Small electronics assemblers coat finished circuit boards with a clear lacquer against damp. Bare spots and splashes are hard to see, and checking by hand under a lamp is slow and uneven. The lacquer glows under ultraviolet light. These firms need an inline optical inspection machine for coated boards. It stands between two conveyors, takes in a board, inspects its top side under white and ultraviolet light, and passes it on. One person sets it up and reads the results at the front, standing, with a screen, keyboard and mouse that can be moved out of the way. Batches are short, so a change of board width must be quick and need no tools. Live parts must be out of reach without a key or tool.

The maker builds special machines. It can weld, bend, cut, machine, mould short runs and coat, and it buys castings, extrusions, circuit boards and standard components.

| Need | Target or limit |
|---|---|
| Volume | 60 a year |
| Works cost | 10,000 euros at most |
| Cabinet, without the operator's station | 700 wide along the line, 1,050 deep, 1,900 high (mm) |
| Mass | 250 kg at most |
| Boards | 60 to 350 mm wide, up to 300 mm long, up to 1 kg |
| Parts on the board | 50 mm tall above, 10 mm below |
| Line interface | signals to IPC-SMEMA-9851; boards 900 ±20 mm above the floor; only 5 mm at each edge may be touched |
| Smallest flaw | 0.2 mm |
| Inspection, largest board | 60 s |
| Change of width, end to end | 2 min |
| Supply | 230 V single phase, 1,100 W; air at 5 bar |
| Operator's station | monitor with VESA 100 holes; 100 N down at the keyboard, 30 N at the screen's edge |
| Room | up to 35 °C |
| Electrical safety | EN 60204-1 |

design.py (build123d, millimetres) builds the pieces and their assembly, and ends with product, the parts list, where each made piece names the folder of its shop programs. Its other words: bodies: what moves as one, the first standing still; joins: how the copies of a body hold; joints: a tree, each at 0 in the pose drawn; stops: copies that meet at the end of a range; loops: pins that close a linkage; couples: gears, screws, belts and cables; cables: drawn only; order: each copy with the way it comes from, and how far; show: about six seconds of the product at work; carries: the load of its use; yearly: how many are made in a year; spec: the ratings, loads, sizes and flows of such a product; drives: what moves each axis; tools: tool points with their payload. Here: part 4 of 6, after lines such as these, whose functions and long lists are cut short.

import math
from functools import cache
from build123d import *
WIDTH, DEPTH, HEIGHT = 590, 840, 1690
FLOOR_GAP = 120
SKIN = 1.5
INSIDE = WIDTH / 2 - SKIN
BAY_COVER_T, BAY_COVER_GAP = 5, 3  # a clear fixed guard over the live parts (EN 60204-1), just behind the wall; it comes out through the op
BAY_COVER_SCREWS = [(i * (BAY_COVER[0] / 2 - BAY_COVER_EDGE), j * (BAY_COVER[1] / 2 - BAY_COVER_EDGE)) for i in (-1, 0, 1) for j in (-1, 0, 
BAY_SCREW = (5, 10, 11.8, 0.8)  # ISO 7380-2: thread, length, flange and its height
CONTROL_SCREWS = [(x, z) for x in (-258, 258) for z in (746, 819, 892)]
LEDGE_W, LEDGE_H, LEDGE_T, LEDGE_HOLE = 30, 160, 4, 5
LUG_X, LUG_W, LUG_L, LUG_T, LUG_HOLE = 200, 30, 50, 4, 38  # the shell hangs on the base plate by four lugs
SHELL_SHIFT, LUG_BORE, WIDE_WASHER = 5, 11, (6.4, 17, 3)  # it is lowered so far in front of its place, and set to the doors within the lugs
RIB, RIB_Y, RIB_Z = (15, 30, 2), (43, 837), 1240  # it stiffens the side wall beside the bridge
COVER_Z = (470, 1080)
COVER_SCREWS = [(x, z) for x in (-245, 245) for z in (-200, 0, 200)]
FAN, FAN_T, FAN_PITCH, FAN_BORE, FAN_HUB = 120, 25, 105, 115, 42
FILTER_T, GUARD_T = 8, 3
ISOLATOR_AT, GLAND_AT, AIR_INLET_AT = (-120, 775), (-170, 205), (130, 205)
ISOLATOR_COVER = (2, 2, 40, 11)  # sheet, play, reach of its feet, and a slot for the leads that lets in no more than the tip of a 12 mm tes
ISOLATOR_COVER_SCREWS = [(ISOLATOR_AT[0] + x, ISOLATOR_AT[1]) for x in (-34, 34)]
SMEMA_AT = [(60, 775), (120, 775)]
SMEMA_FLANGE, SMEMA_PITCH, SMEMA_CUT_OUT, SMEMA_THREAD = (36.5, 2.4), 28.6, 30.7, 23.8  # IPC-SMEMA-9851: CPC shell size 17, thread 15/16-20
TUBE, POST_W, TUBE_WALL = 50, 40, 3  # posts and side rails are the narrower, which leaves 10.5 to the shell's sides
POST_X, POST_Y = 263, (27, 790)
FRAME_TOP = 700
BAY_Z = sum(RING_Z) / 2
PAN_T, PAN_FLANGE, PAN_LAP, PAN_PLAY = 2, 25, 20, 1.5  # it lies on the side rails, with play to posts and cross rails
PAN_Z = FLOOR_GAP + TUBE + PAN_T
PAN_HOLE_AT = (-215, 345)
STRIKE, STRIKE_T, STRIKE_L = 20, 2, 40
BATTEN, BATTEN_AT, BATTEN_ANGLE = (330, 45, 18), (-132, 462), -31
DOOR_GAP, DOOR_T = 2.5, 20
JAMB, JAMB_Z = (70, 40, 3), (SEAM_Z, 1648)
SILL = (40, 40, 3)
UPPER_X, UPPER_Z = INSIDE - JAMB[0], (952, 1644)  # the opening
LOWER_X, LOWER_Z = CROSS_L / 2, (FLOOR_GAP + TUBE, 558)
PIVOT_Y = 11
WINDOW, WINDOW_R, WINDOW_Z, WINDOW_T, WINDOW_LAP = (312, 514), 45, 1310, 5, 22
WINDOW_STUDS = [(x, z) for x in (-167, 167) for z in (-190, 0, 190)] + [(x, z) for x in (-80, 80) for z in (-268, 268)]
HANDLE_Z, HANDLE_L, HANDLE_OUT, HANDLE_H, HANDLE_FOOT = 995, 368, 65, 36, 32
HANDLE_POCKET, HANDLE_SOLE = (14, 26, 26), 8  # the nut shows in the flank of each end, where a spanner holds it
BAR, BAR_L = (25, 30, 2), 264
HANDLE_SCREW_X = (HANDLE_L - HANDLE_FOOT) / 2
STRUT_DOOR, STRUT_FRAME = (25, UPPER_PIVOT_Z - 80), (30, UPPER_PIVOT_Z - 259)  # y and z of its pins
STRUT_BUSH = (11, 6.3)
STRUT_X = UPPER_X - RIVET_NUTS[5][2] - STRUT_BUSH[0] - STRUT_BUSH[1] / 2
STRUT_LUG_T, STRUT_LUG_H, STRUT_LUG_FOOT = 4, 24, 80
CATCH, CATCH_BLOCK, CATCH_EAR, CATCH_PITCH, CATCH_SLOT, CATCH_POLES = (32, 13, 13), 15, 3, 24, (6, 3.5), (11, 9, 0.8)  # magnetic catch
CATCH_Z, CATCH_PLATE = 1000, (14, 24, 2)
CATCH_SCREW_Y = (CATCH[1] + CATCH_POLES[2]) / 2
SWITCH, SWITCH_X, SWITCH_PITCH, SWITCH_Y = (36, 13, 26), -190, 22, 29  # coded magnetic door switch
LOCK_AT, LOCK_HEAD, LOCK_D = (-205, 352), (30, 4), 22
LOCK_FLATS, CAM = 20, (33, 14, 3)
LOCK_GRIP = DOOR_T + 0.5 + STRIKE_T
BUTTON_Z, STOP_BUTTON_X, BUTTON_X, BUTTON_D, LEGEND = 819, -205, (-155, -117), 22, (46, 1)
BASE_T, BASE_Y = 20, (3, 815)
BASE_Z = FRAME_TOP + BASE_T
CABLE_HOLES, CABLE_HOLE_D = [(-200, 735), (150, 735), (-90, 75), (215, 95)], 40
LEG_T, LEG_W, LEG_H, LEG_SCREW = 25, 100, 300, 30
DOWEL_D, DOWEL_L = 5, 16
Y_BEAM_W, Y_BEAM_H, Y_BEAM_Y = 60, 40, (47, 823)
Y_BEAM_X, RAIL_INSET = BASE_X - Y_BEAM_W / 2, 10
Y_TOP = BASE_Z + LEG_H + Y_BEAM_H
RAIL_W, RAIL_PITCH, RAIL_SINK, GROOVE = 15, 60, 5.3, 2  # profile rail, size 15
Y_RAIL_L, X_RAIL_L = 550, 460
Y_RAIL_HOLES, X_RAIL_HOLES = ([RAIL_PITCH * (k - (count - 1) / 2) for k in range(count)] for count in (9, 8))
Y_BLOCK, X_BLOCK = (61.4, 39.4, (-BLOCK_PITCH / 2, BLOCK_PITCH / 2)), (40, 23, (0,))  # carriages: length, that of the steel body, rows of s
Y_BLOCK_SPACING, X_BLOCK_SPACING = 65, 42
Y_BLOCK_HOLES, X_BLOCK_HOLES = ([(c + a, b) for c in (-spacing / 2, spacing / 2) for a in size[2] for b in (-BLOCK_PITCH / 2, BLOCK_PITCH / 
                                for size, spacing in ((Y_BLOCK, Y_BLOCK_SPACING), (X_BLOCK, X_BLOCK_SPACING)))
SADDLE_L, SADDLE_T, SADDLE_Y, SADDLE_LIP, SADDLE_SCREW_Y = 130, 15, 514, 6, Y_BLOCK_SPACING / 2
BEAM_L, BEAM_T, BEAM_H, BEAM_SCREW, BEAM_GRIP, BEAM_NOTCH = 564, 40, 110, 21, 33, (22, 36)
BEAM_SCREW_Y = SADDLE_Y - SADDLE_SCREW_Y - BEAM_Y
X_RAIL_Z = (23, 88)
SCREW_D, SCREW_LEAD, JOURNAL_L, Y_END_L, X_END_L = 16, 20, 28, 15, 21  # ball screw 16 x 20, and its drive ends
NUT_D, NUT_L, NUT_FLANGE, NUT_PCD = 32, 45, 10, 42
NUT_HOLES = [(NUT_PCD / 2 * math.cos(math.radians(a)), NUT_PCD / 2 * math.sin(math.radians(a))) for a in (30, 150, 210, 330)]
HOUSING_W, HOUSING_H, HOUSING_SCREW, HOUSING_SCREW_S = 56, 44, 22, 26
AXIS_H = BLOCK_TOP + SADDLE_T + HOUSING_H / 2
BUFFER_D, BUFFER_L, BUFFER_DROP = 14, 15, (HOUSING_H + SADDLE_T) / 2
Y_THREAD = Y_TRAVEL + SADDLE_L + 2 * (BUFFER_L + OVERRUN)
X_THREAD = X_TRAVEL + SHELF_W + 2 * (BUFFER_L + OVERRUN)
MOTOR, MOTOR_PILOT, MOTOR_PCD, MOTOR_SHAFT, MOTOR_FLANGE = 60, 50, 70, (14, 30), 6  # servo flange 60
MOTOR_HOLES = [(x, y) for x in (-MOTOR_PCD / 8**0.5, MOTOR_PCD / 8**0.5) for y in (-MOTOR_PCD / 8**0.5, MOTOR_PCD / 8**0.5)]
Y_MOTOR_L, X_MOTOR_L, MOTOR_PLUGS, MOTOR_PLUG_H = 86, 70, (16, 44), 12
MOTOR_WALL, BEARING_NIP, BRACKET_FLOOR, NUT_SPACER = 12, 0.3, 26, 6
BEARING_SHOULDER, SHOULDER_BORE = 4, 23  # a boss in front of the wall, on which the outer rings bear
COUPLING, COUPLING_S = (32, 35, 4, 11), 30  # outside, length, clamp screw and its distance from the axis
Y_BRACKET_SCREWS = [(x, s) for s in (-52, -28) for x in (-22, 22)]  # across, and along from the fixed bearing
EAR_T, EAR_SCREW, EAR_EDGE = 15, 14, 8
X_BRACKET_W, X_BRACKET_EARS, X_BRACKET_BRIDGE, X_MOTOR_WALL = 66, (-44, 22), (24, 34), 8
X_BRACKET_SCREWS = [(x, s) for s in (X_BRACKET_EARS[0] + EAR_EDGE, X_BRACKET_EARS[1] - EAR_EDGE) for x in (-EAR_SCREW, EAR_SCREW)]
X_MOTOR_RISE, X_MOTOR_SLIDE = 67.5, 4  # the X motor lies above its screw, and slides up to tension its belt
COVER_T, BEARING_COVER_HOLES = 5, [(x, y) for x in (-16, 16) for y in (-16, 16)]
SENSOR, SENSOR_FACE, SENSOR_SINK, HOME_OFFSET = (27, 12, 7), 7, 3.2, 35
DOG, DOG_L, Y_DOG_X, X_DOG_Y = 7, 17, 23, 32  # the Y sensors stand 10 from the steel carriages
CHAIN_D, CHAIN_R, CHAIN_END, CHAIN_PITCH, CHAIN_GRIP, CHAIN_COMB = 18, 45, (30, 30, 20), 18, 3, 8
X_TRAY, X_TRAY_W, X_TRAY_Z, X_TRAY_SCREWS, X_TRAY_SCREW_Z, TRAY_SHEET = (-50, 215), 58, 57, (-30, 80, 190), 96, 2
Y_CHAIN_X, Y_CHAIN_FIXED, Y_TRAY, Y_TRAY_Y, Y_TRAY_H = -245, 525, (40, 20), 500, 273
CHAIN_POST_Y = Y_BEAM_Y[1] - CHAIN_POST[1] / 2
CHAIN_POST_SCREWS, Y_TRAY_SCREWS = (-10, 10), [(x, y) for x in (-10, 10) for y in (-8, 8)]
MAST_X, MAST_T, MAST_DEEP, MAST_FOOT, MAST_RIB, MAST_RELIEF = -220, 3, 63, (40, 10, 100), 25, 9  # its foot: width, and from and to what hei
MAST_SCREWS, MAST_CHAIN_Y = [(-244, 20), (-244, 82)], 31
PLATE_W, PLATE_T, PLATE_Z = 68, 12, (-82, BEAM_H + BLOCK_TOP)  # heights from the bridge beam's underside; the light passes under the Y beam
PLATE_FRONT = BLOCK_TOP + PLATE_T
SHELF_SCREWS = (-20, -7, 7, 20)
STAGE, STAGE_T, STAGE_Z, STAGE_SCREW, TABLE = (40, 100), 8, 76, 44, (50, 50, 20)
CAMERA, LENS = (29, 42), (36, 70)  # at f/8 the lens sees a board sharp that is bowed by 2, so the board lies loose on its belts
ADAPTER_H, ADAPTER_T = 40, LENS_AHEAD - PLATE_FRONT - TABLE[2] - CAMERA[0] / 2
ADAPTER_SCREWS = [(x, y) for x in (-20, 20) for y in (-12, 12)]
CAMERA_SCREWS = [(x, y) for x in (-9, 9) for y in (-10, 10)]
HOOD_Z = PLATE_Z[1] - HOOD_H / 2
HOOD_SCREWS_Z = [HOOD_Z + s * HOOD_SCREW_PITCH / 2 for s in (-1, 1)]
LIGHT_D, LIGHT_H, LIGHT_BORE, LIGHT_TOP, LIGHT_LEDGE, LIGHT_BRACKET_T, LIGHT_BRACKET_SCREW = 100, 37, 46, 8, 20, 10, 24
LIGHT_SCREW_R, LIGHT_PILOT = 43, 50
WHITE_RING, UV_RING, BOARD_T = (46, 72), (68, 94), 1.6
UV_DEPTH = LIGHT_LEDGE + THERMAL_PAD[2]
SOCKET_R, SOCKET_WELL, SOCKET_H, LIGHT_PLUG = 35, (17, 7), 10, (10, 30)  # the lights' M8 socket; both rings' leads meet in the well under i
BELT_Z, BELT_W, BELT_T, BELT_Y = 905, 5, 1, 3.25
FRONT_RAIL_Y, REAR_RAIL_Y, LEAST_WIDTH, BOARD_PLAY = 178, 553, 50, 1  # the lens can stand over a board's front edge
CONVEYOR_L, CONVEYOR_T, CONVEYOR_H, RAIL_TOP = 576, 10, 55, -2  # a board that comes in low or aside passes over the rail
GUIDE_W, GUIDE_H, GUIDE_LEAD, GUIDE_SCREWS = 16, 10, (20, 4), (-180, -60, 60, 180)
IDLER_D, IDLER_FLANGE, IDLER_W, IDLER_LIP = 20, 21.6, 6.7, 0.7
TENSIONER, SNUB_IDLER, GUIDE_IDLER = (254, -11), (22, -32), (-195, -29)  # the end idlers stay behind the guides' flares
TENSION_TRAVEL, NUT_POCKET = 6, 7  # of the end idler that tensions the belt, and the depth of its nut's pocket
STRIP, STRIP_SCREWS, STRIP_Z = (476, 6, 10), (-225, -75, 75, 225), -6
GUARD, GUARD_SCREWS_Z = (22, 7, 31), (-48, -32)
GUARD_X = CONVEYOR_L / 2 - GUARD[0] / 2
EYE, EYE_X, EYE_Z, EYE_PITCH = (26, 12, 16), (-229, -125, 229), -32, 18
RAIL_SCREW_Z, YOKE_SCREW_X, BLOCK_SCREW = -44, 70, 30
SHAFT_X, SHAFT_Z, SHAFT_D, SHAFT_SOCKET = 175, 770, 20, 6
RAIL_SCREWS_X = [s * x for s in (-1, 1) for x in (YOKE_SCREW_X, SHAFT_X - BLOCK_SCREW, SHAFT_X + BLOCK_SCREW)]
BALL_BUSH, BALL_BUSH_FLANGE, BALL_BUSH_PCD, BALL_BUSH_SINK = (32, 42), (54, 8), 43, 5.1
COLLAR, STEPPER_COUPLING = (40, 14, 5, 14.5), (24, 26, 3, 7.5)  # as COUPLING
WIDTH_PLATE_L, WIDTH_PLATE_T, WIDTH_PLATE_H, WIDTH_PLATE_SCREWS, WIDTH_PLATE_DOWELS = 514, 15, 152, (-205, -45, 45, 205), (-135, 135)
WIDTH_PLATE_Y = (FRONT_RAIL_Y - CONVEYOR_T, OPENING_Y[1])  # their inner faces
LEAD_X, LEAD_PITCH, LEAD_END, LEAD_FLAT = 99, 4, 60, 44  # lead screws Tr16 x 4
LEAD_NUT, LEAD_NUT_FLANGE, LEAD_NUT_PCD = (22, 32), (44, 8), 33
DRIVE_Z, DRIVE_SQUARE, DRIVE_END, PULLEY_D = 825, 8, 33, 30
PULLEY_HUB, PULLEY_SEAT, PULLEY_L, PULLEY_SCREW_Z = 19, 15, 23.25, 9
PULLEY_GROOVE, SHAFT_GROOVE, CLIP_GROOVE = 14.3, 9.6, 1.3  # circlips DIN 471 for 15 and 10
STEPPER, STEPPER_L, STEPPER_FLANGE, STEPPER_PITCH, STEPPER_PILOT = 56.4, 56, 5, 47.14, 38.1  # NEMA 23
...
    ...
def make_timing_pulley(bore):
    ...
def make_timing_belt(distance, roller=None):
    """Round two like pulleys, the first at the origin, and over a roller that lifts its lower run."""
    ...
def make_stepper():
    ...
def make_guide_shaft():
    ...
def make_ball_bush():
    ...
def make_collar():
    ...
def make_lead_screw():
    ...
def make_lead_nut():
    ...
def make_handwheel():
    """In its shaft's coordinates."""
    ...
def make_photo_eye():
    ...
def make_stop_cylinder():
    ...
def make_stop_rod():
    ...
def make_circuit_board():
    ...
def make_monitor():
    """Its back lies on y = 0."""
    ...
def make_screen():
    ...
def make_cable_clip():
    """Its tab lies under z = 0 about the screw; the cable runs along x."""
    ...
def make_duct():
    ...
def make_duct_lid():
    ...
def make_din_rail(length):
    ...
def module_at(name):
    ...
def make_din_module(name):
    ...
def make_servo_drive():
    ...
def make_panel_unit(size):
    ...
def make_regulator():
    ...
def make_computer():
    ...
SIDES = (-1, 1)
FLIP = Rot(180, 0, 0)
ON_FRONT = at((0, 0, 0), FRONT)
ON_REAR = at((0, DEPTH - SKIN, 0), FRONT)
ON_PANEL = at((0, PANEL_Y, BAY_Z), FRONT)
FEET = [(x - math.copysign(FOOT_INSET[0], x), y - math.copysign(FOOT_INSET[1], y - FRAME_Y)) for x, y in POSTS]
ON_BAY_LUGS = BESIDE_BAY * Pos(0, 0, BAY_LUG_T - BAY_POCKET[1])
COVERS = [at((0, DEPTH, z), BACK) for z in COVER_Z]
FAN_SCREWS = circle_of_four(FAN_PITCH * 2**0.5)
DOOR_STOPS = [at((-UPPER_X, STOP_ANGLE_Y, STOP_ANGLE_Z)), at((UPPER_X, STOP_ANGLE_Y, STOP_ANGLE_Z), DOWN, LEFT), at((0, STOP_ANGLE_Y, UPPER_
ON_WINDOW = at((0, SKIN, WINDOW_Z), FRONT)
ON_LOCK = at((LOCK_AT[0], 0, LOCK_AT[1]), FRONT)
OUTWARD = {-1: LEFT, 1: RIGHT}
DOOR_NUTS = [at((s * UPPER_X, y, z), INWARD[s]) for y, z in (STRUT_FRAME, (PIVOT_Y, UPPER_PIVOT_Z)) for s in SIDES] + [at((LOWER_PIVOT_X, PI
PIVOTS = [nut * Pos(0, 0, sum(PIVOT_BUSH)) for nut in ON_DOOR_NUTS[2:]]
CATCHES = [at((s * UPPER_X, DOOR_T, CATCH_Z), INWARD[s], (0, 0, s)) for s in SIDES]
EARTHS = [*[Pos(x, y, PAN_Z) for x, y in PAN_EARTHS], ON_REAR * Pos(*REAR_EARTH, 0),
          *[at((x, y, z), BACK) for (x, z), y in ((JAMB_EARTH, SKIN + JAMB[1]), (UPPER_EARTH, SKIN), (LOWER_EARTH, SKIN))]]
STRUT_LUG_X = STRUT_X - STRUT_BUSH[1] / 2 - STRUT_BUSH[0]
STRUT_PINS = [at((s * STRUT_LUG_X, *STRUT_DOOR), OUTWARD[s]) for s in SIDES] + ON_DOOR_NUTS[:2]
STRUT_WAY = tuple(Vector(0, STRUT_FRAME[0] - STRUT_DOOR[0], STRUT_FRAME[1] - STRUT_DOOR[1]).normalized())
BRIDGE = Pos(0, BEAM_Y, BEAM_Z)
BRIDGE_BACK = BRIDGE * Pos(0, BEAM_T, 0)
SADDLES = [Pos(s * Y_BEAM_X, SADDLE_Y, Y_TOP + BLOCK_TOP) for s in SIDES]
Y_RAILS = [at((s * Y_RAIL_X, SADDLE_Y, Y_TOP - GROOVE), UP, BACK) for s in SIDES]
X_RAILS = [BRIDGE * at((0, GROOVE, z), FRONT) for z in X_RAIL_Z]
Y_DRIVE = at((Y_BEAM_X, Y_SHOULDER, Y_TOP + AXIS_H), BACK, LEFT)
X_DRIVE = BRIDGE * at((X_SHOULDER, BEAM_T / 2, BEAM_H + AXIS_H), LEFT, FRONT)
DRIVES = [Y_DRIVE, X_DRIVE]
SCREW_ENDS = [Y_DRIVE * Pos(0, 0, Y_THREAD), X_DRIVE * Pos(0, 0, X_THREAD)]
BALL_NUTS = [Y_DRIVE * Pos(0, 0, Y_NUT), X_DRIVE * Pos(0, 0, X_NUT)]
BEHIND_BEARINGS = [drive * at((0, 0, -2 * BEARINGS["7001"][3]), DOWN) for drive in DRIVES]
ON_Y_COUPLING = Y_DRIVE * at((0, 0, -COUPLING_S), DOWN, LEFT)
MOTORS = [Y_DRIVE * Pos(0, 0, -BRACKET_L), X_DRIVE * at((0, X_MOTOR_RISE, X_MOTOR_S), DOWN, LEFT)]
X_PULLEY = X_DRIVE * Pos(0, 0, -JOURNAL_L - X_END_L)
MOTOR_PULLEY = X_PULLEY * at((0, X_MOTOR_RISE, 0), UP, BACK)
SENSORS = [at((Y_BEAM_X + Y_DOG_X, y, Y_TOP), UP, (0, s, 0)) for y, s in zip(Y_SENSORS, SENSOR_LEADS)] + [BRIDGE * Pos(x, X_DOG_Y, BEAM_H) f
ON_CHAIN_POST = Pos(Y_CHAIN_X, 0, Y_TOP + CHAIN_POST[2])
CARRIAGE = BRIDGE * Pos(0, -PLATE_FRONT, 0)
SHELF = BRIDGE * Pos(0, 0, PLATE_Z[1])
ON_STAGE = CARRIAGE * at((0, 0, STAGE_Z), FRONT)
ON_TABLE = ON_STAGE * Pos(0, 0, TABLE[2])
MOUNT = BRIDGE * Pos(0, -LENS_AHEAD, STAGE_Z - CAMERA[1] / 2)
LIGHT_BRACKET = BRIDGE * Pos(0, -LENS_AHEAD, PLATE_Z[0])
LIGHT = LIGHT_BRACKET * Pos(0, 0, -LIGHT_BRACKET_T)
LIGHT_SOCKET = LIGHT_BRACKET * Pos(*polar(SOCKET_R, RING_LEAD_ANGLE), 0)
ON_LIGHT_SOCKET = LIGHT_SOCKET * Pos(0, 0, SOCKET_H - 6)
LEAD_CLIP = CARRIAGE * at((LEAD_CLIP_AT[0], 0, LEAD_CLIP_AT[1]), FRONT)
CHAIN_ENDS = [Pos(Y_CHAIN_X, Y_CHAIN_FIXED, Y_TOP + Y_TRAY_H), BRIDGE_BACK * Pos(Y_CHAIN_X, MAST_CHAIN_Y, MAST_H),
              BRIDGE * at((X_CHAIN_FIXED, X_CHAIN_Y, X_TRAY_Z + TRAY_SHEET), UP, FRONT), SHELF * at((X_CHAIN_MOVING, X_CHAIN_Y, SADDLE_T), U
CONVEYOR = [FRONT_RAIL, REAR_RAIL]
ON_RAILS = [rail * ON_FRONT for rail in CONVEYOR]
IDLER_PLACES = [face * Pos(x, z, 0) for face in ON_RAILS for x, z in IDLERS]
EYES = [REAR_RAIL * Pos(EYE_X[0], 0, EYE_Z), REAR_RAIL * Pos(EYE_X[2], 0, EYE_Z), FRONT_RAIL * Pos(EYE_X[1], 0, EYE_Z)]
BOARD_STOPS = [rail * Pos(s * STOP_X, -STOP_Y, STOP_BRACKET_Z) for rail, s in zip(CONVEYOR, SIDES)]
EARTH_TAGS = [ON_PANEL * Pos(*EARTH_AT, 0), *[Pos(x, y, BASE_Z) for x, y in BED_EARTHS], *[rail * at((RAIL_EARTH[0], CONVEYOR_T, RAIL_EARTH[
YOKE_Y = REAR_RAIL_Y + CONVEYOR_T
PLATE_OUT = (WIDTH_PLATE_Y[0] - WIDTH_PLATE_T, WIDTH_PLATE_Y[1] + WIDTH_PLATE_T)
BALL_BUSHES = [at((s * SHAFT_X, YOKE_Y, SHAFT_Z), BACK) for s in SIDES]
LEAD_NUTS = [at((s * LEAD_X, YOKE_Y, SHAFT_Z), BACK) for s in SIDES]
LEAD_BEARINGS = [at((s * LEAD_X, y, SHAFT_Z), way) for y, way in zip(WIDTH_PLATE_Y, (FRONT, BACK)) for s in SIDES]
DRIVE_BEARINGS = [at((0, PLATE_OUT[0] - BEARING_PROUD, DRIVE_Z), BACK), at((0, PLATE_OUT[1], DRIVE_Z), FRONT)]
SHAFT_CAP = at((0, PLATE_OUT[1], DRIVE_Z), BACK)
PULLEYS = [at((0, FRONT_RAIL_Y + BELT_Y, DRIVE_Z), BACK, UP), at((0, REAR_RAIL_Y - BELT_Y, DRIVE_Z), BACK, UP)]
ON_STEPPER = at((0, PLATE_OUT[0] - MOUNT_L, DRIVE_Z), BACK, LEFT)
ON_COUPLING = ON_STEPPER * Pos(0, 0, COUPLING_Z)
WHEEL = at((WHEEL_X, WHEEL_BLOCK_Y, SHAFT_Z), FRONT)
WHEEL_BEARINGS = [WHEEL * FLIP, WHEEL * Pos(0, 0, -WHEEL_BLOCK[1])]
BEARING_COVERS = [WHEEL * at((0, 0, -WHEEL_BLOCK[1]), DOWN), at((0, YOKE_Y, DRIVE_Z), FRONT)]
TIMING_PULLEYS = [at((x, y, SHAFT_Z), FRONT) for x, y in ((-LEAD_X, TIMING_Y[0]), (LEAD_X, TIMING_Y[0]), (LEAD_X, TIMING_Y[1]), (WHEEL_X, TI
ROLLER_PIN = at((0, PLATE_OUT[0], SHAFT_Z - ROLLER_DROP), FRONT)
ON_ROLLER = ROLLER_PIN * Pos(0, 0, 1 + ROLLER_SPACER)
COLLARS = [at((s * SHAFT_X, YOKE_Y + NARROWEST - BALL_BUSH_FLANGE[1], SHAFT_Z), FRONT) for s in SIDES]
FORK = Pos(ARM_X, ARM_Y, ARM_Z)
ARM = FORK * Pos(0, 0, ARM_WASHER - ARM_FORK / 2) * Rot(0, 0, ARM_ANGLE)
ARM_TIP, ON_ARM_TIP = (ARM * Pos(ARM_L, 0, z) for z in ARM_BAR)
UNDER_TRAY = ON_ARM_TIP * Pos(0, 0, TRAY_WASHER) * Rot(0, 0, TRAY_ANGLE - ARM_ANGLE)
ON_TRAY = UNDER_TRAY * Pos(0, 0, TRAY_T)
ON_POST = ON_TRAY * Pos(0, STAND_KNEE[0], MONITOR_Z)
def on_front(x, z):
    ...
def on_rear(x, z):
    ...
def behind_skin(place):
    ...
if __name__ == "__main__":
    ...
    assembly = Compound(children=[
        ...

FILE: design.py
        *[at((PC_AT[0] + x, PC_AT[1] + y, PAN_Z - PAN_T), DOWN) * make_clinch_nut() for x, y in PC_SCREWS],  # Pan nut
        *[at((x, POST_Y[1] - TUBE / 2, BAY_Z + z), FRONT) * make_rivet_nut(6) for x, z in PANEL_SCREWS],  # Post nut
        *[place * make_rivet_nut(5) for place in DOOR_NUTS],  # Door nut
        *[place * make_weld_stud(6, 12) for place in EARTHS],  # Earth stud
        *[place * Pos(0, 0, 1) * make_ring(6.4, 11, 1) for place in EARTHS],  # Stud tag
        *[place * Pos(0, 0, 2) * make_nut(6) for place in EARTHS],  # Earth nut
        Pos(-LOWER_X, LOCK_GRIP - STRIKE_T, LOCK_AT[1]) * make_lock_strike(),  # Lock strike-1
        *[Pos(x, y, 0) * make_foot() for x, y in FEET],  # Foot
        *[Pos(x, y, 0) * make_foot_pad() for x, y in FEET],  # Foot pad
        *[at((x, y, FLOOR_GAP), DOWN) * make_nut(16) for x, y in FEET],  # Foot nut
        *[Pos(*BATTEN_AT, PAN_Z + k * BATTEN[2]) * Rot(0, 0, BATTEN_ANGLE) * Pos(0, 6 * k, 0) * make_batten() for k in range(2)],  # Batten

        ON_PANEL * make_electrical_panel(),  # Electrical panel-1
        *[ON_PANEL * Pos(x, y, 0) * make_cap_screw(6, 20) for x, y in PANEL_SCREWS],  # Panel screw
        *[ON_PANEL * Pos(DUCT_X, y, 0) * make_duct() for y in DUCT_Y],  # Duct
        *[ON_PANEL * Pos(DUCT_X, y, 0) * make_duct_lid() for y in DUCT_Y],  # Duct lid
        *[ON_PANEL * Pos(x, y, DUCT_FLOOR) * make_button_screw(4, 8) for x, y in duct_screws()],  # Duct screw
        ON_PANEL * Pos(*DIN_RAILS[0][:2], 0) * make_din_rail(DIN_RAILS[0][2]),  # DIN rail-1
        ON_PANEL * Pos(*DIN_RAILS[1][:2], 0) * make_din_rail(DIN_RAILS[1][2]),  # Signal rail-1
        *[ON_PANEL * Pos(x, y, 1) * make_cap_screw(4, 6) for x, y in DIN_SCREWS],  # DIN rail screw
        ON_PANEL * Pos(*module_at("Terminal row"), 0) * make_din_module("Terminal row"),  # Terminal row-1
        ON_PANEL * Pos(*module_at("Breaker"), 0) * make_din_module("Breaker"),  # Breaker-1
        ON_PANEL * Pos(*module_at("Contactor"), 0) * make_din_module("Contactor"),  # Contactor-1
        ON_PANEL * Pos(*module_at("Safety relay"), 0) * make_din_module("Safety relay"),  # Safety relay-1
        ON_PANEL * Pos(*module_at("Power supply"), 0) * make_din_module("Power supply"),  # Power supply-1
        ON_PANEL * Pos(*module_at("Light controller"), 0) * make_din_module("Light controller"),  # Light controller-1
        ON_PANEL * Pos(*module_at("IO module"), 0) * make_din_module("IO module"),  # IO module-1
        ON_PANEL * Pos(*module_at("SMEMA relays"), 0) * make_din_module("SMEMA relays"),  # SMEMA relays-1
        ON_PANEL * Pos(*SERVO_DRIVE_AT[0], 0) * make_servo_drive(),  # X servo drive-1
        ON_PANEL * Pos(*SERVO_DRIVE_AT[1], 0) * make_servo_drive(),  # Y servo drive-1
        ON_PANEL * Pos(*STEPPER_DRIVER_AT, 0) * make_panel_unit(STEPPER_DRIVER),  # Stepper driver-1
        ON_PANEL * Pos(*MAINS_FILTER_AT, 0) * make_panel_unit(MAINS_FILTER),  # Mains filter-1
        ON_PANEL * Pos(*VALVE_AT, 0) * make_panel_unit(VALVE),  # Air valve-1
        ON_PANEL * Pos(*REGULATOR_AT, 0) * make_regulator(),  # Air regulator-1
        *[ON_PANEL * Pos(x, y, EAR_SHEET) * make_cap_screw(4, 6) for x, y in unit_screws()],  # Unit screw
        *[place * make_ring(4.3, 9, 0.8) for place in EARTH_TAGS],  # Earth tag
        *[place * Pos(0, 0, 0.8) * make_cap_screw(4, 8) for place in EARTH_TAGS],  # Earth screw
        Pos(*PC_AT, PAN_Z) * make_computer(),  # Computer-1
        *[Pos(PC_AT[0] + x, PC_AT[1] + y, PAN_Z + EAR_SHEET) * make_cap_screw(4, 8) for x, y in PC_SCREWS],  # Computer screw

        Pos(0, 0, FRAME_TOP) * make_base_plate(),  # Base plate-1
        *[Pos(x, y, BASE_Z) * make_cap_screw(10, 35) for x, y in POSTS],  # Base screw
        *[Pos(x, y, BASE_Z) * make_grommet(BASE_T, CABLE_HOLE_D) for x, y in CABLE_HOLES],  # Bed bushing
        *[Pos(x, y, BASE_Z) * make_riser_leg() for x, y in LEGS],  # Riser leg
        *[Pos(x, y, z - DOWEL_L / 2) * make_dowel(DOWEL_D, DOWEL_L) for z in (BASE_Z, BASE_Z + LEG_H) for x, y in LEGS],  # Leg dowel
        *[at((x, y, FRAME_TOP + LEG_SINK), DOWN) * make_cap_screw(8, 25) for x, y in LEG_SCREWS],  # Leg screw
        Pos(-Y_BEAM_X, 0, Y_TOP) * make_left_y_beam(),  # Left Y beam-1
        Pos(Y_BEAM_X, 0, Y_TOP) * make_right_y_beam(),  # Right Y beam-1
        *[Pos(x, y, Y_TOP - LEG_SINK) * make_cap_screw(8, 45) for x, y in LEG_SCREWS],  # Beam screw
        *[rail * make_profile_rail(Y_RAIL_L, Y_RAIL_HOLES) for rail in Y_RAILS],  # Y rail
        *[rail * make_profile_rail(X_RAIL_L, X_RAIL_HOLES) for rail in X_RAILS],  # X rail
        *[rail * Pos(x, 0, RAIL_W - RAIL_SINK) * make_cap_screw(4, 20) for rail in Y_RAILS for x in Y_RAIL_HOLES],  # Y rail screw
        *[rail * Pos(x, 0, RAIL_W - RAIL_SINK) * make_cap_screw(4, 20) for rail in X_RAILS for x in X_RAIL_HOLES],  # X rail screw
        *[rail * Pos(x, 0, 0) * make_rail_carriage(Y_BLOCK) for rail in Y_RAILS for x in both(Y_BLOCK_SPACING)],  # Y rail carriage
        *[rail * Pos(x, 0, 0) * make_rail_carriage(X_BLOCK) for rail in X_RAILS for x in both(X_BLOCK_SPACING)],  # X rail carriage
        SADDLES[0] * make_left_saddle(),  # Left saddle-1
        SADDLES[1] * make_right_saddle(),  # Right saddle-1
        *[place * Pos(b - s * RAIL_INSET, a, SADDLE_T - SADDLE_SINK) * make_cap_screw(4, 12) for s, place in zip(SIDES, SADDLES) for a, b in Y_BLOCK_HOLES],  # Saddle screw
        BRIDGE * make_bridge_beam(),  # Bridge beam-1
        *[BRIDGE * Pos(s * Y_BEAM_X + x, BEAM_SCREW_Y, BEAM_GRIP) * make_cap_screw(6, 45) for s in SIDES for x in (-BEAM_SCREW, BEAM_SCREW)],  # Bridge screw

        Y_DRIVE * make_y_motor_bracket(),  # Y motor bracket-1
        X_DRIVE * make_x_motor_bracket(),  # X motor bracket-1
        *[Y_DRIVE * at((x, -BRACKET_FLOOR, s), BACK) * make_cap_screw(6, 50) for x, s in Y_BRACKET_SCREWS],  # Y bracket screw
        *[X_DRIVE * at((x, EAR_T - AXIS_H, s), BACK) * make_cap_screw(6, 25) for x, s in X_BRACKET_SCREWS],  # X bracket screw
        *[drive * Pos(0, 0, -k * BEARINGS["7001"][3]) * make_outer_ring("7001") for drive in DRIVES for k in (2, 1)],  # Fixed bearing
        *[drive * Pos(0, 0, -k * BEARINGS["7001"][3]) * make_inner_ring("7001") for drive in DRIVES for k in (2, 1)],  # Fixed bearing ring
        *[place * make_bearing_cover() for place in BEARING_COVERS],  # Bearing cover
        *[place * make_bearing_clamp() for place in BEHIND_BEARINGS],  # Bearing clamp
        *[drive * Pos(x, y, BEARING_SHOULDER) * make_button_screw(4, 25) for drive in DRIVES for x, y in BEARING_COVER_HOLES],  # Bearing clamp screw
        *[place * Pos(x, y, COVER_T) * make_button_screw(4, 12) for place in BEARING_COVERS for x, y in BEARING_COVER_HOLES],  # Bearing cover screw
        Y_DRIVE * make_ball_screw(Y_THREAD, Y_END_L),  # Y ball screw-1
        X_DRIVE * make_ball_screw(X_THREAD, X_END_L, with_flat=True),  # X ball screw-1
        BALL_NUTS[0] * make_ball_nut(),  # Y ball nut-1
        BALL_NUTS[1] * make_ball_nut(),  # X ball nut-1
        *[nut * make_nut_housing() for nut in BALL_NUTS],  # Nut housing
        *[nut * at((x, y, -NUT_FLANGE), DOWN) * make_cap_screw(4, 20) for nut in BALL_NUTS for x, y in NUT_HOLES],  # Ball nut screw
        *[nut * at((s * HOUSING_SCREW, HOUSING_H / 2, HOUSING_SCREW_S), BACK) * make_cap_screw(5, 55) for nut in BALL_NUTS for s in SIDES],  # Housing screw
        *[place * make_ring(12.1, 17, NUT_SPACER) for place in BEHIND_BEARINGS],  # Nut spacer
        *[place * Pos(0, 0, NUT_SPACER) * make_nut(12) for place in BEHIND_BEARINGS],  # Bearing nut
        ON_Y_COUPLING * make_coupling(COUPLING, 10, MOTOR_SHAFT[0], 14),  # Servo coupling-1
        *[ON_Y_COUPLING * at(spot, BACK) * make_cap_screw(4, 12) for spot in clamp_screws(COUPLING, 2)],  # Servo coupling screw
        X_PULLEY * make_timing_pulley(10),  # X pulley-1
        MOTOR_PULLEY * make_timing_pulley(MOTOR_SHAFT[0]),  # Motor pulley-1
        *[place * pulley_screw(bore) * make_set_screw() for place, bore in ((X_PULLEY, 10), (MOTOR_PULLEY, MOTOR_SHAFT[0]))],  # X pulley screw
        MOTOR_PULLEY * at((0, 0, TIMING_BELT_AT), UP, LEFT) * make_timing_belt(X_MOTOR_RISE),  # X belt-1
        MOTORS[0] * make_servo(Y_MOTOR_L),  # Y motor-1
        MOTORS[1] * make_servo(X_MOTOR_L),  # X motor-1
        MOTORS[0] * make_motor_shaft(*MOTOR_SHAFT, Y_MOTOR_L / 2),  # Y motor shaft-1
        MOTORS[1] * Rot(0, 0, 90) * make_motor_shaft(*MOTOR_SHAFT, X_MOTOR_L / 2, with_flat=True),  # X motor shaft-1
        *[MOTORS[0] * at((x, y, -MOTOR_FLANGE), DOWN) * make_cap_screw(5, 16) for x, y in MOTOR_HOLES],  # Y motor screw
        *[MOTORS[1] * at((x, y, -MOTOR_FLANGE), DOWN) * make_cap_screw(5, 25) for x, y in MOTOR_HOLES],  # X motor screw
        *[MOTORS[1] * Pos(x, y, X_MOTOR_WALL) * make_ring(5.3, 10, 1) for x, y in MOTOR_HOLES],  # X motor washer
        *[MOTORS[1] * Pos(x, y, X_MOTOR_WALL + 1) * make_locking_nut(5) for x, y in MOTOR_HOLES],  # X motor nut
        *[end * make_end_support() for end in SCREW_ENDS],  # End support
        *[end * make_outer_ring("6000") for end in SCREW_ENDS],  # Floating bearing
        *[end * make_inner_ring("6000") for end in SCREW_ENDS],  # Floating bearing ring
        *[end * Pos(0, 0, BEARINGS["6000"][3]) * make_circlip(SHAFT_GROOVE) for end in SCREW_ENDS],  # Screw circlip
        *[end * at((x, EAR_T - AXIS_H, s), BACK) * make_cap_screw(6, 25) for end in SCREW_ENDS for x, s in SUPPORT_SCREWS],  # Support screw
        *[place * at((0, -BUFFER_DROP, 0), way) * make_buffer() for ends in zip(DRIVES, SCREW_ENDS) for place, way in zip(ends, (UP, DOWN))],  # Buffer
        *[place * make_proximity_sensor() for place in SENSORS],  # Axis sensor
        *[place * Pos(SENSOR[0] / 3, 0, SENSOR[2] - SENSOR_SINK) * make_cap_screw(3, 10) for place in SENSORS],  # Axis sensor screw
        *[place * FLIP * Rot(0, 0, 30) * make_dog() for place in (SADDLES[1] * Pos(Y_DOG_X, 0, 0), SHELF * Pos(0, X_DOG_Y, 0))],  # Sensor dog
        Pos(Y_CHAIN_X, CHAIN_POST_Y, Y_TOP) * make_chain_post(),  # Chain post-1
        *[at((Y_CHAIN_X + x, CHAIN_POST_Y, Y_TOP - Y_BEAM_H + PLATE_SINK), DOWN) * make_cap_screw(6, 45) for x in CHAIN_POST_SCREWS],  # Chain post screw
        ON_CHAIN_POST * make_y_chain_tray(),  # Y chain tray-1
        *[ON_CHAIN_POST * Pos(x, CHAIN_POST_Y + y, TRAY_SHEET) * make_cap_screw(4, 10) for x, y in Y_TRAY_SCREWS],  # Y tray screw
        BRIDGE_BACK * make_x_chain_tray(),  # X chain tray-1
        *[BRIDGE_BACK * at((x, TRAY_SHEET, X_TRAY_SCREW_Z), BACK) * make_cap_screw(4, 10) for x in X_TRAY_SCREWS],  # X tray screw
        BRIDGE_BACK * make_chain_mast(),  # Chain mast-1
        *[BRIDGE_BACK * at((x, MAST_T, z), BACK) * make_cap_screw(5, 12) for x, z in MAST_SCREWS],  # Mast screw
        *[end * make_chain_end() for end in CHAIN_ENDS],  # Chain end
        *[end * Pos(x, y, CHAIN_GRIP) * make_button_screw(4, 12) for end in CHAIN_ENDS for x, y in chain_screws(0, 0)],  # Chain end screw
        *[end * at((x, y, -t), DOWN) * make_locking_nut(4) for end, t in zip(CHAIN_ENDS, (TRAY_SHEET, MAST_T, TRAY_SHEET)) for x, y in chain_screws(0, 0)],  # Chain end nut

        CARRIAGE * make_carriage_plate(),  # Carriage plate-1
        *[CARRIAGE * at((a, CARRIAGE_SINK, z + b), FRONT) * make_cap_screw(4, 12) for z in X_RAIL_Z for a, b in X_BLOCK_HOLES],  # Carriage screw
        SHELF * make_carriage_shelf(),  # Carriage shelf-1
        *[SHELF * Pos(x, PLATE_T / 2 - PLATE_FRONT, SADDLE_T) * make_cap_screw(5, 25) for x in SHELF_SCREWS],  # Shelf screw
        ON_STAGE * make_stage_base(),  # Focus stage-1
        ON_STAGE * make_stage_table(),  # Focus table-1
        *[ON_STAGE * Pos(0, s * STAGE_SCREW, STAGE_T) * make_cap_screw(4, 16) for s in SIDES],  # Stage screw
        ON_TABLE * make_camera_adapter(),  # Camera adapter-1
        *[ON_TABLE * Pos(x, y, ADAPTER_T - HEAD_SINK) * make_cap_screw(4, 20) for x, y in ADAPTER_SCREWS],  # Adapter screw
        MOUNT * make_camera(),  # Camera-1
        *[ON_TABLE * at((x, y, HEAD_SINK), DOWN) * make_cap_screw(3, 16) for x, y in CAMERA_SCREWS],  # Camera screw
        MOUNT * make_lens(),  # Lens-1
        MOUNT * Pos(0, 0, -LENS[1]) * make_uv_filter(),  # UV filter-1

        *[CARRIAGE * at((0, 0, HOOD_Z), (0, 0, s), OUTWARD[s]) * make_camera_cover() for s in SIDES],  # Camera cover
        *[CARRIAGE * at((s * (PLATE_W / 2 + SKIN), PLATE_T / 2, z), OUTWARD[s]) * make_button_screw(4, 8) for s in SIDES for z in HOOD_SCREWS_Z],  # Camera cover screw
        LIGHT_BRACKET * make_light_bracket(),  # Light bracket-1
        *[CARRIAGE * at((s * LIGHT_BRACKET_SCREW, PLATE_T / 2, PLATE_Z[0] - LIGHT_BRACKET_T), DOWN) * make_cap_screw(5, 20) for s in SIDES],  # Light bracket screw
        LIGHT * make_light_housing(),  # Light housing-1
        *[LIGHT_BRACKET * Pos(x, y, 0) * make_cap_screw(4, 16) for x, y in circle_of_four(2 * LIGHT_SCREW_R)],  # Light housing screw
        LIGHT * at((0, 0, -LIGHT_TOP), DOWN) * make_white_ring(),  # White ring-1
        LIGHT * Pos(0, 0, -LIGHT_LEDGE) * make_thermal_pad(),  # Thermal pad-1
        LIGHT * at((0, 0, -UV_DEPTH), DOWN) * make_uv_ring(),  # UV ring-1
        *[LIGHT * at((x, y, -z - BOARD_T), DOWN) * make_cap_screw(3, 8) for ring, z in ((WHITE_RING, LIGHT_TOP), (UV_RING, UV_DEPTH)) for x, y in ring_screws(ring)],  # Ring screw
        LIGHT_SOCKET * make_light_socket(),  # Light socket-1
        LIGHT_SOCKET * at((0, 0, SOCKET_WELL[1] - LIGHT_BRACKET_T), DOWN) * make_panel_nut(8),  # Light socket nut-1
        ON_LIGHT_SOCKET * make_light_plug(),  # Light plug-1
        LEAD_CLIP * make_lead_clip(),  # Lead clip-1
        LEAD_CLIP * Pos(0, 0, 2) * make_button_screw(4, 10),  # Lead clip screw-1

        *[at((0, y, BASE_Z), UP, way) * make_width_plate() for y, way in zip(WIDTH_PLATE_Y, (LEFT, RIGHT))],  # Width plate
        *[at((x, y, FRAME_TOP + PLATE_SINK), DOWN) * make_cap_screw(6, 25) for x, y in FRONT_PLATE_SCREWS + REAR_PLATE_SCREWS],  # Width plate screw
        *[Pos(x, y, BASE_Z - DOWEL_L / 2) * make_dowel(DOWEL_D, DOWEL_L) for x, y in PLATE_DOWELS],  # Plate dowel
        *[rail * make_conveyor_rail() for rail in CONVEYOR],  # Conveyor rail
        *[face * Pos(x, RAIL_SCREW_Z, -RAIL_SINK_M5) * make_cap_screw(5, 16) for face in ON_RAILS for x in RAIL_SCREWS_X],  # Conveyor rail screw
        *[rail * make_edge_guide() for rail in CONVEYOR],  # Edge guide
        *[rail * Pos(x, CONVEYOR_T / 2, GUIDE_H - HEAD_SINK) * make_cap_screw(4, 16) for rail in CONVEYOR for x in GUIDE_SCREWS],  # Guide screw
        *[rail * Pos(0, 0, STRIP_Z) * make_belt_strip() for rail in CONVEYOR],  # Belt strip
        *[face * Pos(x, STRIP_Z, STRIP[1]) * make_sunk_screw(12) for face in ON_RAILS for x in STRIP_SCREWS],  # Strip screw
        *[rail * Pos(s * GUARD_X, 0, 0) * make_end_guard() for rail in CONVEYOR for s in SIDES],  # End guard
        *[face * Pos(s * GUARD_X, z, GUARD[1]) * make_cap_screw(3, 12) for face in ON_RAILS for s in SIDES for z in GUARD_SCREWS_Z],  # Guard screw
        *[place * make_ring(5, 8, 1) for place in IDLER_PLACES],  # Idler shim
        *[place * Pos(0, 0, 1) * make_inner_ring("625") for place in IDLER_PLACES],  # Idler bearing ring
        *[place * Pos(0, 0, 1) * make_outer_ring("625") for place in IDLER_PLACES],  # Idler bearing
        *[place * Pos(0, 0, 1 - IDLER_LIP) * make_idler() for place in IDLER_PLACES],  # Idler
        *[place * Pos(0, 0, 1 + BEARINGS["625"][3]) * make_thin_head_screw() for place in IDLER_PLACES],  # Idler screw
        *[face * at((*TENSIONER, NUT_POCKET - CONVEYOR_T), DOWN) * make_nut(5) for face in ON_RAILS],  # Tensioner nut
        *[face * Pos(0, 0, BELT_Y) * make_conveyor_belt() for face in ON_RAILS],  # Conveyor belt
        *[eye * make_photo_eye() for eye in EYES],  # Board sensor
        *[eye * at((x, -EYE[1], 0), FRONT) * make_cap_screw(3, 20) for eye in EYES for x in both(EYE_PITCH)],  # Board sensor screw
        *[at((s * SHAFT_X, WIDTH_PLATE_Y[0] - SHAFT_SOCKET, SHAFT_Z), BACK) * make_guide_shaft() for s in SIDES],  # Guide shaft
        *[at((s * SHAFT_X, y, SHAFT_Z), way) * make_cap_screw(8, 25) for y, way in zip(PLATE_OUT, (FRONT, BACK)) for s in SIDES],  # Guide shaft screw
        *[place * make_collar() for place in COLLARS],  # Stop collar
        *[place * at(spot, BACK) * make_cap_screw(5, 16) for place in COLLARS for spot in clamp_screws(COLLAR, 1)],  # Collar screw
        *[Pos(s * SHAFT_X, YOKE_Y, SHAFT_Z) * make_rail_block() for s in SIDES],  # Rail block
        *[place * make_ball_bush() for place in BALL_BUSHES],  # Ball bush
        *[place * at((x, y, BALL_BUSH_SINK - BALL_BUSH_FLANGE[1]), DOWN) * make_cap_screw(5, 12) for place in BALL_BUSHES for x, y in circle_of_four(BALL_BUSH_PCD)],  # Ball bush screw
        Pos(0, YOKE_Y, SHAFT_Z) * make_nut_yoke(),  # Nut yoke-1
        *[place * make_lead_nut() for place in LEAD_NUTS],  # Lead nut
        *[place * at((x, y, -LEAD_NUT_FLANGE[1]), DOWN) * make_cap_screw(4, 20) for place in LEAD_NUTS for x, y in circle_of_four(LEAD_NUT_PCD)],  # Lead nut screw
        *[at((s * LEAD_X, WIDTH_PLATE_Y[0], SHAFT_Z), BACK) * make_lead_screw() for s in SIDES],  # Lead screw
        *[place * make_outer_ring("6000") for place in LEAD_BEARINGS + WHEEL_BEARINGS],  # Width bearing
        *[place * make_inner_ring("6000") for place in LEAD_BEARINGS + WHEEL_BEARINGS],  # Width bearing ring
        *[place * make_timing_pulley(10) for place in TIMING_PULLEYS],  # Timing pulley
        *[place * pulley_screw(10) * make_set_screw() for place in TIMING_PULLEYS],  # Timing pulley screw
        TIMING_PULLEYS[0] * Pos(0, 0, TIMING_BELT_AT) * make_timing_belt(2 * LEAD_X, (LEAD_X, -ROLLER_DROP)),  # Link belt-1
        ON_ROLLER * Pos(0, 0, 0.1) * make_ring(8.6, *ROLLER),  # Tension roller-1
        ON_ROLLER * make_ring(5, 8.5, ROLLER[1] + 0.2),  # Roller sleeve-1
        ROLLER_PIN * Pos(0, 0, 1) * make_ring(5.3, 8, ROLLER_SPACER),  # Roller spacer-1
        *[place * make_ring(5.3, 10, 1) for place in (ROLLER_PIN, ROLLER_PIN * at((0, 0, -WIDTH_PLATE_T), DOWN))],  # Roller washer
        ON_ROLLER * Pos(0, 0, ROLLER[1] + 0.2) * make_cap_screw(5, 45),  # Roller screw-1
        ROLLER_PIN * at((0, 0, -WIDTH_PLATE_T - 1), DOWN) * make_locking_nut(5),  # Roller nut-1
        TIMING_PULLEYS[2] * Pos(0, 0, TIMING_BELT_AT) * make_timing_belt(WHEEL_X - LEAD_X),  # Hand belt-1
        Pos(WHEEL_X, WHEEL_BLOCK_Y, SHAFT_Z) * make_handwheel_block(),  # Handwheel block-1
        *[at((x, y, FRAME_TOP), DOWN) * make_ring(*WIDE_WASHER) for x, y in WHEEL_BLOCK_SCREWS],  # Handwheel block washer
        *[at((x, y, FRAME_TOP - WIDE_WASHER[2]), DOWN) * make_cap_screw(6, 35) for x, y in WHEEL_BLOCK_SCREWS],  # Handwheel block screw
        WHEEL * Pos(0, 0, BEARINGS["6000"][3] - WHEEL_BLOCK[1]) * make_bearing_spacer(),  # Bearing spacer-1
        WHEEL * make_handwheel_shaft(),  # Handwheel shaft-1
        WHEEL * at((0, 0, -WHEEL_BLOCK[1]), DOWN) * make_circlip(SHAFT_GROOVE),  # Handwheel circlip-1
        WHEEL * Pos(KEY_SEAT, 0, WHEEL_COLLAR + 2 + KEY[1] / 2) * make_key(),  # Handwheel key-1
        WHEEL * make_handwheel(),  # Handwheel-1
        WHEEL * Pos(0, 0, WHEEL_BLOCK_Y + WHEEL_OUT - 12) * make_ring(26, 43, 2),  # Handwheel ring-1
        WHEEL * Pos(0, 0, WHEEL_COLLAR + WHEEL_SEAT + 6) * make_cap_screw(4, 12),  # Handwheel screw-1
        at((0, WIDTH_PLATE_Y[0], DRIVE_Z), BACK) * make_drive_shaft(),  # Drive shaft-1
        *[place * make_outer_ring("608") for place in DRIVE_BEARINGS],  # Shaft bearing
        *[place * make_inner_ring("608") for place in DRIVE_BEARINGS],  # Shaft bearing ring
        SHAFT_CAP * make_shaft_cap(),  # Shaft cap-1
        *[SHAFT_CAP * Pos(x, y, COVER_T) * make_cap_screw(4, 16) for x, y in STEPPER_HOLES],  # Shaft cap screw
        *[place * make_drive_pulley() for place in PULLEYS],  # Drive pulley
        PULLEYS[0] * at((DRIVE_SQUARE / 2 + 5, 0, PULLEY_SCREW_Z), RIGHT) * make_set_screw(),  # Drive pulley screw-1
        at((0, YOKE_Y, DRIVE_Z), BACK) * make_outer_ring("6902"),  # Pulley bearing-1
        at((0, YOKE_Y, DRIVE_Z), BACK) * make_inner_ring("6902"),  # Pulley bearing ring-1
        at((0, YOKE_Y + BEARINGS["6902"][3], DRIVE_Z), BACK) * make_circlip(PULLEY_GROOVE),  # Pulley circlip-1
        ON_STEPPER * make_stepper(),  # Stepper-1
        ON_STEPPER * make_motor_shaft(DRIVE_SQUARE, 21, STEPPER_L / 2),  # Stepper shaft-1
        ON_COUPLING * make_coupling(STEPPER_COUPLING, DRIVE_SQUARE, DRIVE_SQUARE, 13),  # Stepper coupling-1
        *[ON_COUPLING * at(spot, BACK) * make_cap_screw(3, 10) for spot in clamp_screws(STEPPER_COUPLING, 2)],  # Stepper coupling screw
        ON_STEPPER * make_stepper_mount(),  # Stepper mount-1
        *[ON_STEPPER * at((x, y, -STEPPER_FLANGE), DOWN) * make_cap_screw(4, 55) for x, y in STEPPER_HOLES],  # Stepper screw
        *[place * make_stop_bracket() for place in BOARD_STOPS],  # Stop bracket
        *[face * Pos(x, STOP_SCREW[1], STOP_BRACKET[1] - HEAD_SINK) * make_cap_screw(4, 30) for k, face in enumerate(ON_RAILS) for x in STOP_SCREWS_X[2 * k:2 * k + 2]],  # Stop bracket screw
        *[place * make_stop_cylinder() for place in BOARD_STOPS],  # Stop cylinder
        *[place * make_stop_rod() for place in BOARD_STOPS],  # Stop rod
        *[place * Pos(x, y, STOP_BRACKET[2] - CYLINDER_SINK) * make_cap_screw(4, 16) for place in BOARD_STOPS for x, y in CYLINDER_HOLES],  # Cylinder screw
        *[place * Pos(0, 0, CYLINDER_ROD + STOP_STROKE) * make_stop_finger() for place in BOARD_STOPS],  # Stop finger
        *[place * Pos(0, 0, CYLINDER_ROD + STOP_STROKE + FINGER_GRIP) * make_cap_screw(3, 30) for place in BOARD_STOPS],  # Finger screw
        Pos(BOARD_X, (FRONT_RAIL_Y + REAR_RAIL_Y) / 2, BELT_Z) * make_circuit_board(),  # Coated board-1

        at((-INSIDE, 0, 0), RIGHT) * make_left_side_panel(),  # Left side panel-1
        at((WIDTH / 2, 0, 0), RIGHT) * make_right_side_panel(),  # Right side panel-1
        ON_BAY_LUGS * make_bay_cover(),  # Bay cover-1
        *[ON_BAY_LUGS * Pos(x, y, BAY_COVER_T) * make_flanged_screw(*BAY_SCREW) for x, y in BAY_COVER_SCREWS],  # Bay cover screw
        *[at((s * (INSIDE - RIB[0] / 2), sum(RIB_Y) / 2, RIB_Z), FRONT) * make_side_rib() for s in SIDES],  # Side rib
        ON_FRONT * make_front_panel(),  # Front panel-1
        Pos(0, 0, 0) * make_hood(),  # Hood-1
        ON_REAR * make_rear_panel(),  # Rear panel-1
        *[Pos(s * (UPPER_X + JAMB[0] / 2), SKIN + JAMB[1] / 2, sum(JAMB_Z) / 2) * make_door_jamb() for s in SIDES],  # Door jamb
        at((ARM_X, SKIN + JAMB[2], ARM_Z), FRONT) * make_nut_plate(),  # Nut plate-1
        at((0, SKIN + SILL[0] / 2, UPPER_Z[0] - SILL[1] / 2), RIGHT) * make_door_sill(),  # Door sill-1
        *[place * make_door_stop() for place in DOOR_STOPS],  # Door stop
        *[place * make_door_seal() for place in DOOR_STOPS],  # Door seal
        *[at((s * (CONTROL_SCREWS[-1][0] + LEDGE_HOLE), SKIN, BUTTON_Z), FRONT, OUTWARD[s]) * make_panel_ledge() for s in SIDES],  # Panel ledge
        *[at((s * LUG_X, y, BASE_Z), UP, way) * make_shell_lug() for y, way in ((SKIN, RIGHT), (DEPTH - SKIN, LEFT)) for s in SIDES],  # Shell lug
        *[Pos(x, y, BASE_Z + LUG_T) * make_ring(*WIDE_WASHER) for x, y in LUG_SCREWS],  # Lug washer
        *[Pos(x, y, BASE_Z + LUG_T + WIDE_WASHER[2]) * make_cap_screw(6, 20) for x, y in LUG_SCREWS],  # Lug screw
        *[ON_REAR * Pos(x, mid + z, 0) * make_clinch_nut() for mid in COVER_Z for x, z in COVER_SCREWS],  # Clinch nut
        *[cover * make_rear_cover() for cover in COVERS],  # Rear cover
        *[cover * Pos(x, y, SKIN) * make_button_screw(4, 8) for cover in COVERS for x, y in COVER_SCREWS],  # Rear cover screw
        *[cover * FLIP * make_fan() for cover in COVERS],  # Fan
        *[cover * FLIP * make_fan_rotor() for cover in COVERS],  # Fan rotor
        *[cover * Pos(0, 0, SKIN) * make_fan_grille(FILTER_T) for cover in COVERS],  # Fan filter
        *[cover * at((0, 0, -FAN_T), DOWN) * make_fan_grille(GUARD_T) for cover in COVERS],  # Fan guard
        *[cover * Pos(x, y, SKIN + FILTER_T) * make_cap_screw(4, 45) for cover in COVERS for x, y in FAN_SCREWS],  # Fan screw
        *[cover * at((x, y, -FAN_T - GUARD_T), DOWN) * make_nut(4) for cover in COVERS for x, y in FAN_SCREWS],  # Fan nut
        on_rear(*ISOLATOR_AT) * make_isolator(),  # Isolator-1
        on_rear(*ISOLATOR_AT) * make_isolator_knob(),  # Isolator knob-1
        ON_REAR * Pos(*ISOLATOR_AT, 0) * make_isolator_cover(),  # Isolator cover-1
        *[on_rear(x, z) * make_button_screw(4, 8) for x, z in ISOLATOR_COVER_SCREWS],  # Isolator cover screw
        *[ON_REAR * Pos(x, z, ISOLATOR_COVER[0]) * make_nut(4) for x, z in ISOLATOR_COVER_SCREWS],  # Isolator cover nut
        *[on_rear(*spot) * make_smema_socket() for spot in SMEMA_AT],  # SMEMA socket
        *[on_rear(x, z) * Pos(0, 0, SMEMA_FLANGE[1]) * make_button_screw(3, 8) for x, z in SMEMA_SCREWS],  # Socket screw
        *[behind_skin(on_rear(x, z)) * make_nut(3) for x, z in SMEMA_SCREWS],  # Socket nut
        on_rear(*GLAND_AT) * make_gland(),  # Gland-1
        behind_skin(on_rear(*GLAND_AT)) * make_panel_nut(20),  # Gland nut-1
        on_rear(*AIR_INLET_AT) * make_air_inlet(),  # Air inlet-1
        behind_skin(on_rear(*AIR_INLET_AT)) * make_panel_nut(14),  # Air inlet nut-1
        on_front(ARM_X, CABLE_EXIT_Z) * make_grommet(SKIN),  # Grommet-1
        Pos(*PAN_HOLE_AT, PAN_Z) * make_grommet(PAN_T),  # Pan grommet-1
        ON_PANEL * Pos(AIR_INLET_AT[0], AIR_INLET_AT[1] - BAY_Z, 0) * make_grommet(PANEL_T),  # Panel grommet-1
        ON_FRONT * make_control_panel(),  # Control panel-1
        *[on_front(x, z) * make_button_screw(4, 6) for x, z in CONTROL_SCREWS],  # Control panel screw
        on_front(STOP_BUTTON_X, BUTTON_Z) * make_ring(BUTTON_D + 0.3, *LEGEND),  # Stop legend-1
        on_front(STOP_BUTTON_X, BUTTON_Z) * Pos(0, 0, LEGEND[1]) * make_stop_button(),  # Emergency stop-1
        on_front(STOP_BUTTON_X, BUTTON_Z) * Pos(0, 0, LEGEND[1]) * make_stop_mushroom(),  # Emergency stop head-1
        *[on_front(x, BUTTON_Z) * make_push_button() for x in BUTTON_X],  # Push button
        *[behind_skin(on_front(x, BUTTON_Z)) * make_panel_nut(22) for x in (STOP_BUTTON_X, *BUTTON_X)],  # Button nut

        on_front(0, sum(UPPER_Z) / 2) * make_upper_door(),  # Upper door-1
        ON_WINDOW * make_window(),  # Window-1
        ON_WINDOW * Pos(0, 0, -WINDOW_T) * make_window_frame(),  # Window frame-1
        *[ON_WINDOW * at((x, y, 0), DOWN) * make_weld_stud(4, 12) for x, y in WINDOW_STUDS],  # Window stud
        *[ON_WINDOW * at((x, y, -WINDOW_T - SKIN), DOWN) * make_nut(4) for x, y in WINDOW_STUDS],  # Window nut
        *[at((s * HANDLE_SCREW_X, 0, HANDLE_Z), (0, 0, s), OUTWARD[s]) * make_handle_end() for s in SIDES],  # Handle end
        at((0, 2 + BAR[0] / 2 - HANDLE_OUT, HANDLE_Z), RIGHT) * make_handle_bar(),  # Handle bar-1
        *[behind_skin(on_front(s * HANDLE_SCREW_X, HANDLE_Z)) * make_cap_screw(6, 20) for s in SIDES],  # Handle screw
        *[on_front(s * HANDLE_SCREW_X, HANDLE_Z) * Pos(0, 0, HANDLE_SOLE) * make_ring(6.4, 12, 1.6) for s in SIDES],  # Handle washer
        *[on_front(s * HANDLE_SCREW_X, HANDLE_Z) * Pos(0, 0, HANDLE_SOLE + 1.6) * make_nut(6) for s in SIDES],  # Handle nut
        *[at((x, *STRUT_DOOR), RIGHT) * make_strut_lug() for x in (STRUT_LUG_T - STRUT_LUG_X, STRUT_LUG_X)],  # Strut lug
        *[at((s * STRUT_X, *STRUT_DOOR), STRUT_WAY) * make_strut_tube() for s in SIDES],  # Gas spring
        *[at((s * STRUT_X, *STRUT_FRAME), STRUT_WAY) * make_strut_rod() for s in SIDES],  # Gas spring rod
        *[place * make_strut_bush() for place in STRUT_PINS],  # Strut bush
        *[place * Pos(0, 0, sum(STRUT_BUSH)) * make_button_screw(5, 30) for place in STRUT_PINS],  # Strut screw
        *[place * at((0, 0, -STRUT_LUG_T), DOWN) * make_locking_nut(5) for place in STRUT_PINS[:2]],  # Strut nut
        *[place * FLIP * make_pivot_bush() for place in PIVOTS],  # Pivot bush
        *[place * make_button_screw(5, 20) for place in PIVOTS],  # Pivot screw
        *[at((s * (UPPER_X - DOOR_GAP - SKIN - CATCH_PLATE[0] / 2), DOOR_T, CATCH_Z), FRONT) * make_catch_plate() for s in SIDES],  # Catch plate
        *[place * make_door_catch() for place in CATCHES],  # Door catch
        *[place * Pos(x, CATCH_SCREW_Y, CATCH_EAR) * make_button_screw(3, 8) for place in CATCHES for x in both(CATCH_PITCH)],  # Door catch screw
        Pos(SWITCH_X, SWITCH_Y, UPPER_Z[0]) * make_door_switch(),  # Door switch-1
        *[Pos(SWITCH_X + x, SWITCH_Y, UPPER_Z[0] + SWITCH[2]) * make_cap_screw(3, 30) for x in both(SWITCH_PITCH)],  # Door switch screw
        Pos(SWITCH_X, PIVOT_Y, UPPER_Z[0] + DOOR_GAP + SKIN) * make_door_magnet(),  # Door magnet-1
        *[at((SWITCH_X + x, PIVOT_Y, UPPER_Z[0] + DOOR_GAP), DOWN) * make_button_screw(3, 8) for x in both(SWITCH_PITCH)],  # Door magnet screw
        on_front(0, sum(LOWER_Z) / 2) * make_lower_door(),  # Lower door-1
        ON_LOCK * make_lock_body(),  # Lock-1
        ON_LOCK * make_lock_plug(),  # Lock plug-1
        behind_skin(ON_LOCK) * make_panel_nut(22),  # Lock nut-1
        ON_LOCK * make_lock_cam(),  # Lock cam-1
        ON_LOCK * at((0, 0, -LOCK_GRIP - CAM[2]), DOWN) * make_button_screw(5, 10),  # Lock cam screw-1

        FORK * make_arm_bracket(),  # Arm bracket-1
        *[on_front(ARM_X + x, ARM_Z + z) * Pos(0, 0, ARM_PLATE[1] - ARM_SCREW_SINK) * make_button_screw(6, 20) for x, z in ARM_SCREWS],  # Arm bracket screw

        FORK * Pos(0, 0, -ARM_FORK / 2) * make_ring(13, 24, ARM_WASHER),  # Arm washer-1
        ARM * make_arm(),  # Arm-1
        ARM * Pos(0, 0, ARM_HUB_H) * make_ring(13, 24, 0.5),  # Arm wave washer-1
        FORK * Pos(0, 0, ARM_FORK / 2 + ARM_LUG_T) * make_shoulder_screw(),  # Arm pivot-1
        FORK * at((0, 0, -ARM_FORK / 2 - ARM_LUG_T), DOWN) * make_locking_nut(10),  # Arm pivot nut-1
        *[ARM * Pos(x, 0, ARM_BAR[0]) * make_cable_clip() for x in ARM_CLIPS],  # Cable clip
        *[ARM * at((x, 0, ARM_BAR[0] - 3), DOWN) * make_button_screw(4, 10) for x in ARM_CLIPS],  # Cable clip screw
        ON_ARM_TIP * Pos(-TRAY_PIN_R, 0, -TRAY_PIN_DEPTH) * make_dowel(*TRAY_PIN),  # Tray stop pin-1
        ON_ARM_TIP * make_ring(10, 40, TRAY_WASHER),  # Tray friction washer-1
        UNDER_TRAY * make_tray(),  # Tray-1
        UNDER_TRAY * FLIP * make_weld_stud(8, TRAY_STUD),  # Tray stud-1
        ARM_TIP * FLIP * make_ring(8.4, 16, 0.5),  # Tray wave washer-1
        ARM_TIP * at((0, 0, -WAVE_GAP), DOWN) * make_ring(8.4, 16, 1.6),  # Tray washer-1
        ARM_TIP * at((0, 0, -WAVE_GAP - 1.6), DOWN) * make_locking_nut(8),  # Tray nut-1
        ON_TRAY * make_monitor_post(),  # Monitor post-1
        *[UNDER_TRAY * at((x, y, 0), DOWN) * make_button_screw(5, 10) for x, y in STAND_SCREWS],  # Monitor post screw
        ON_POST * make_monitor(),  # Monitor-1
        ON_POST * make_screen(),  # Monitor screen-1
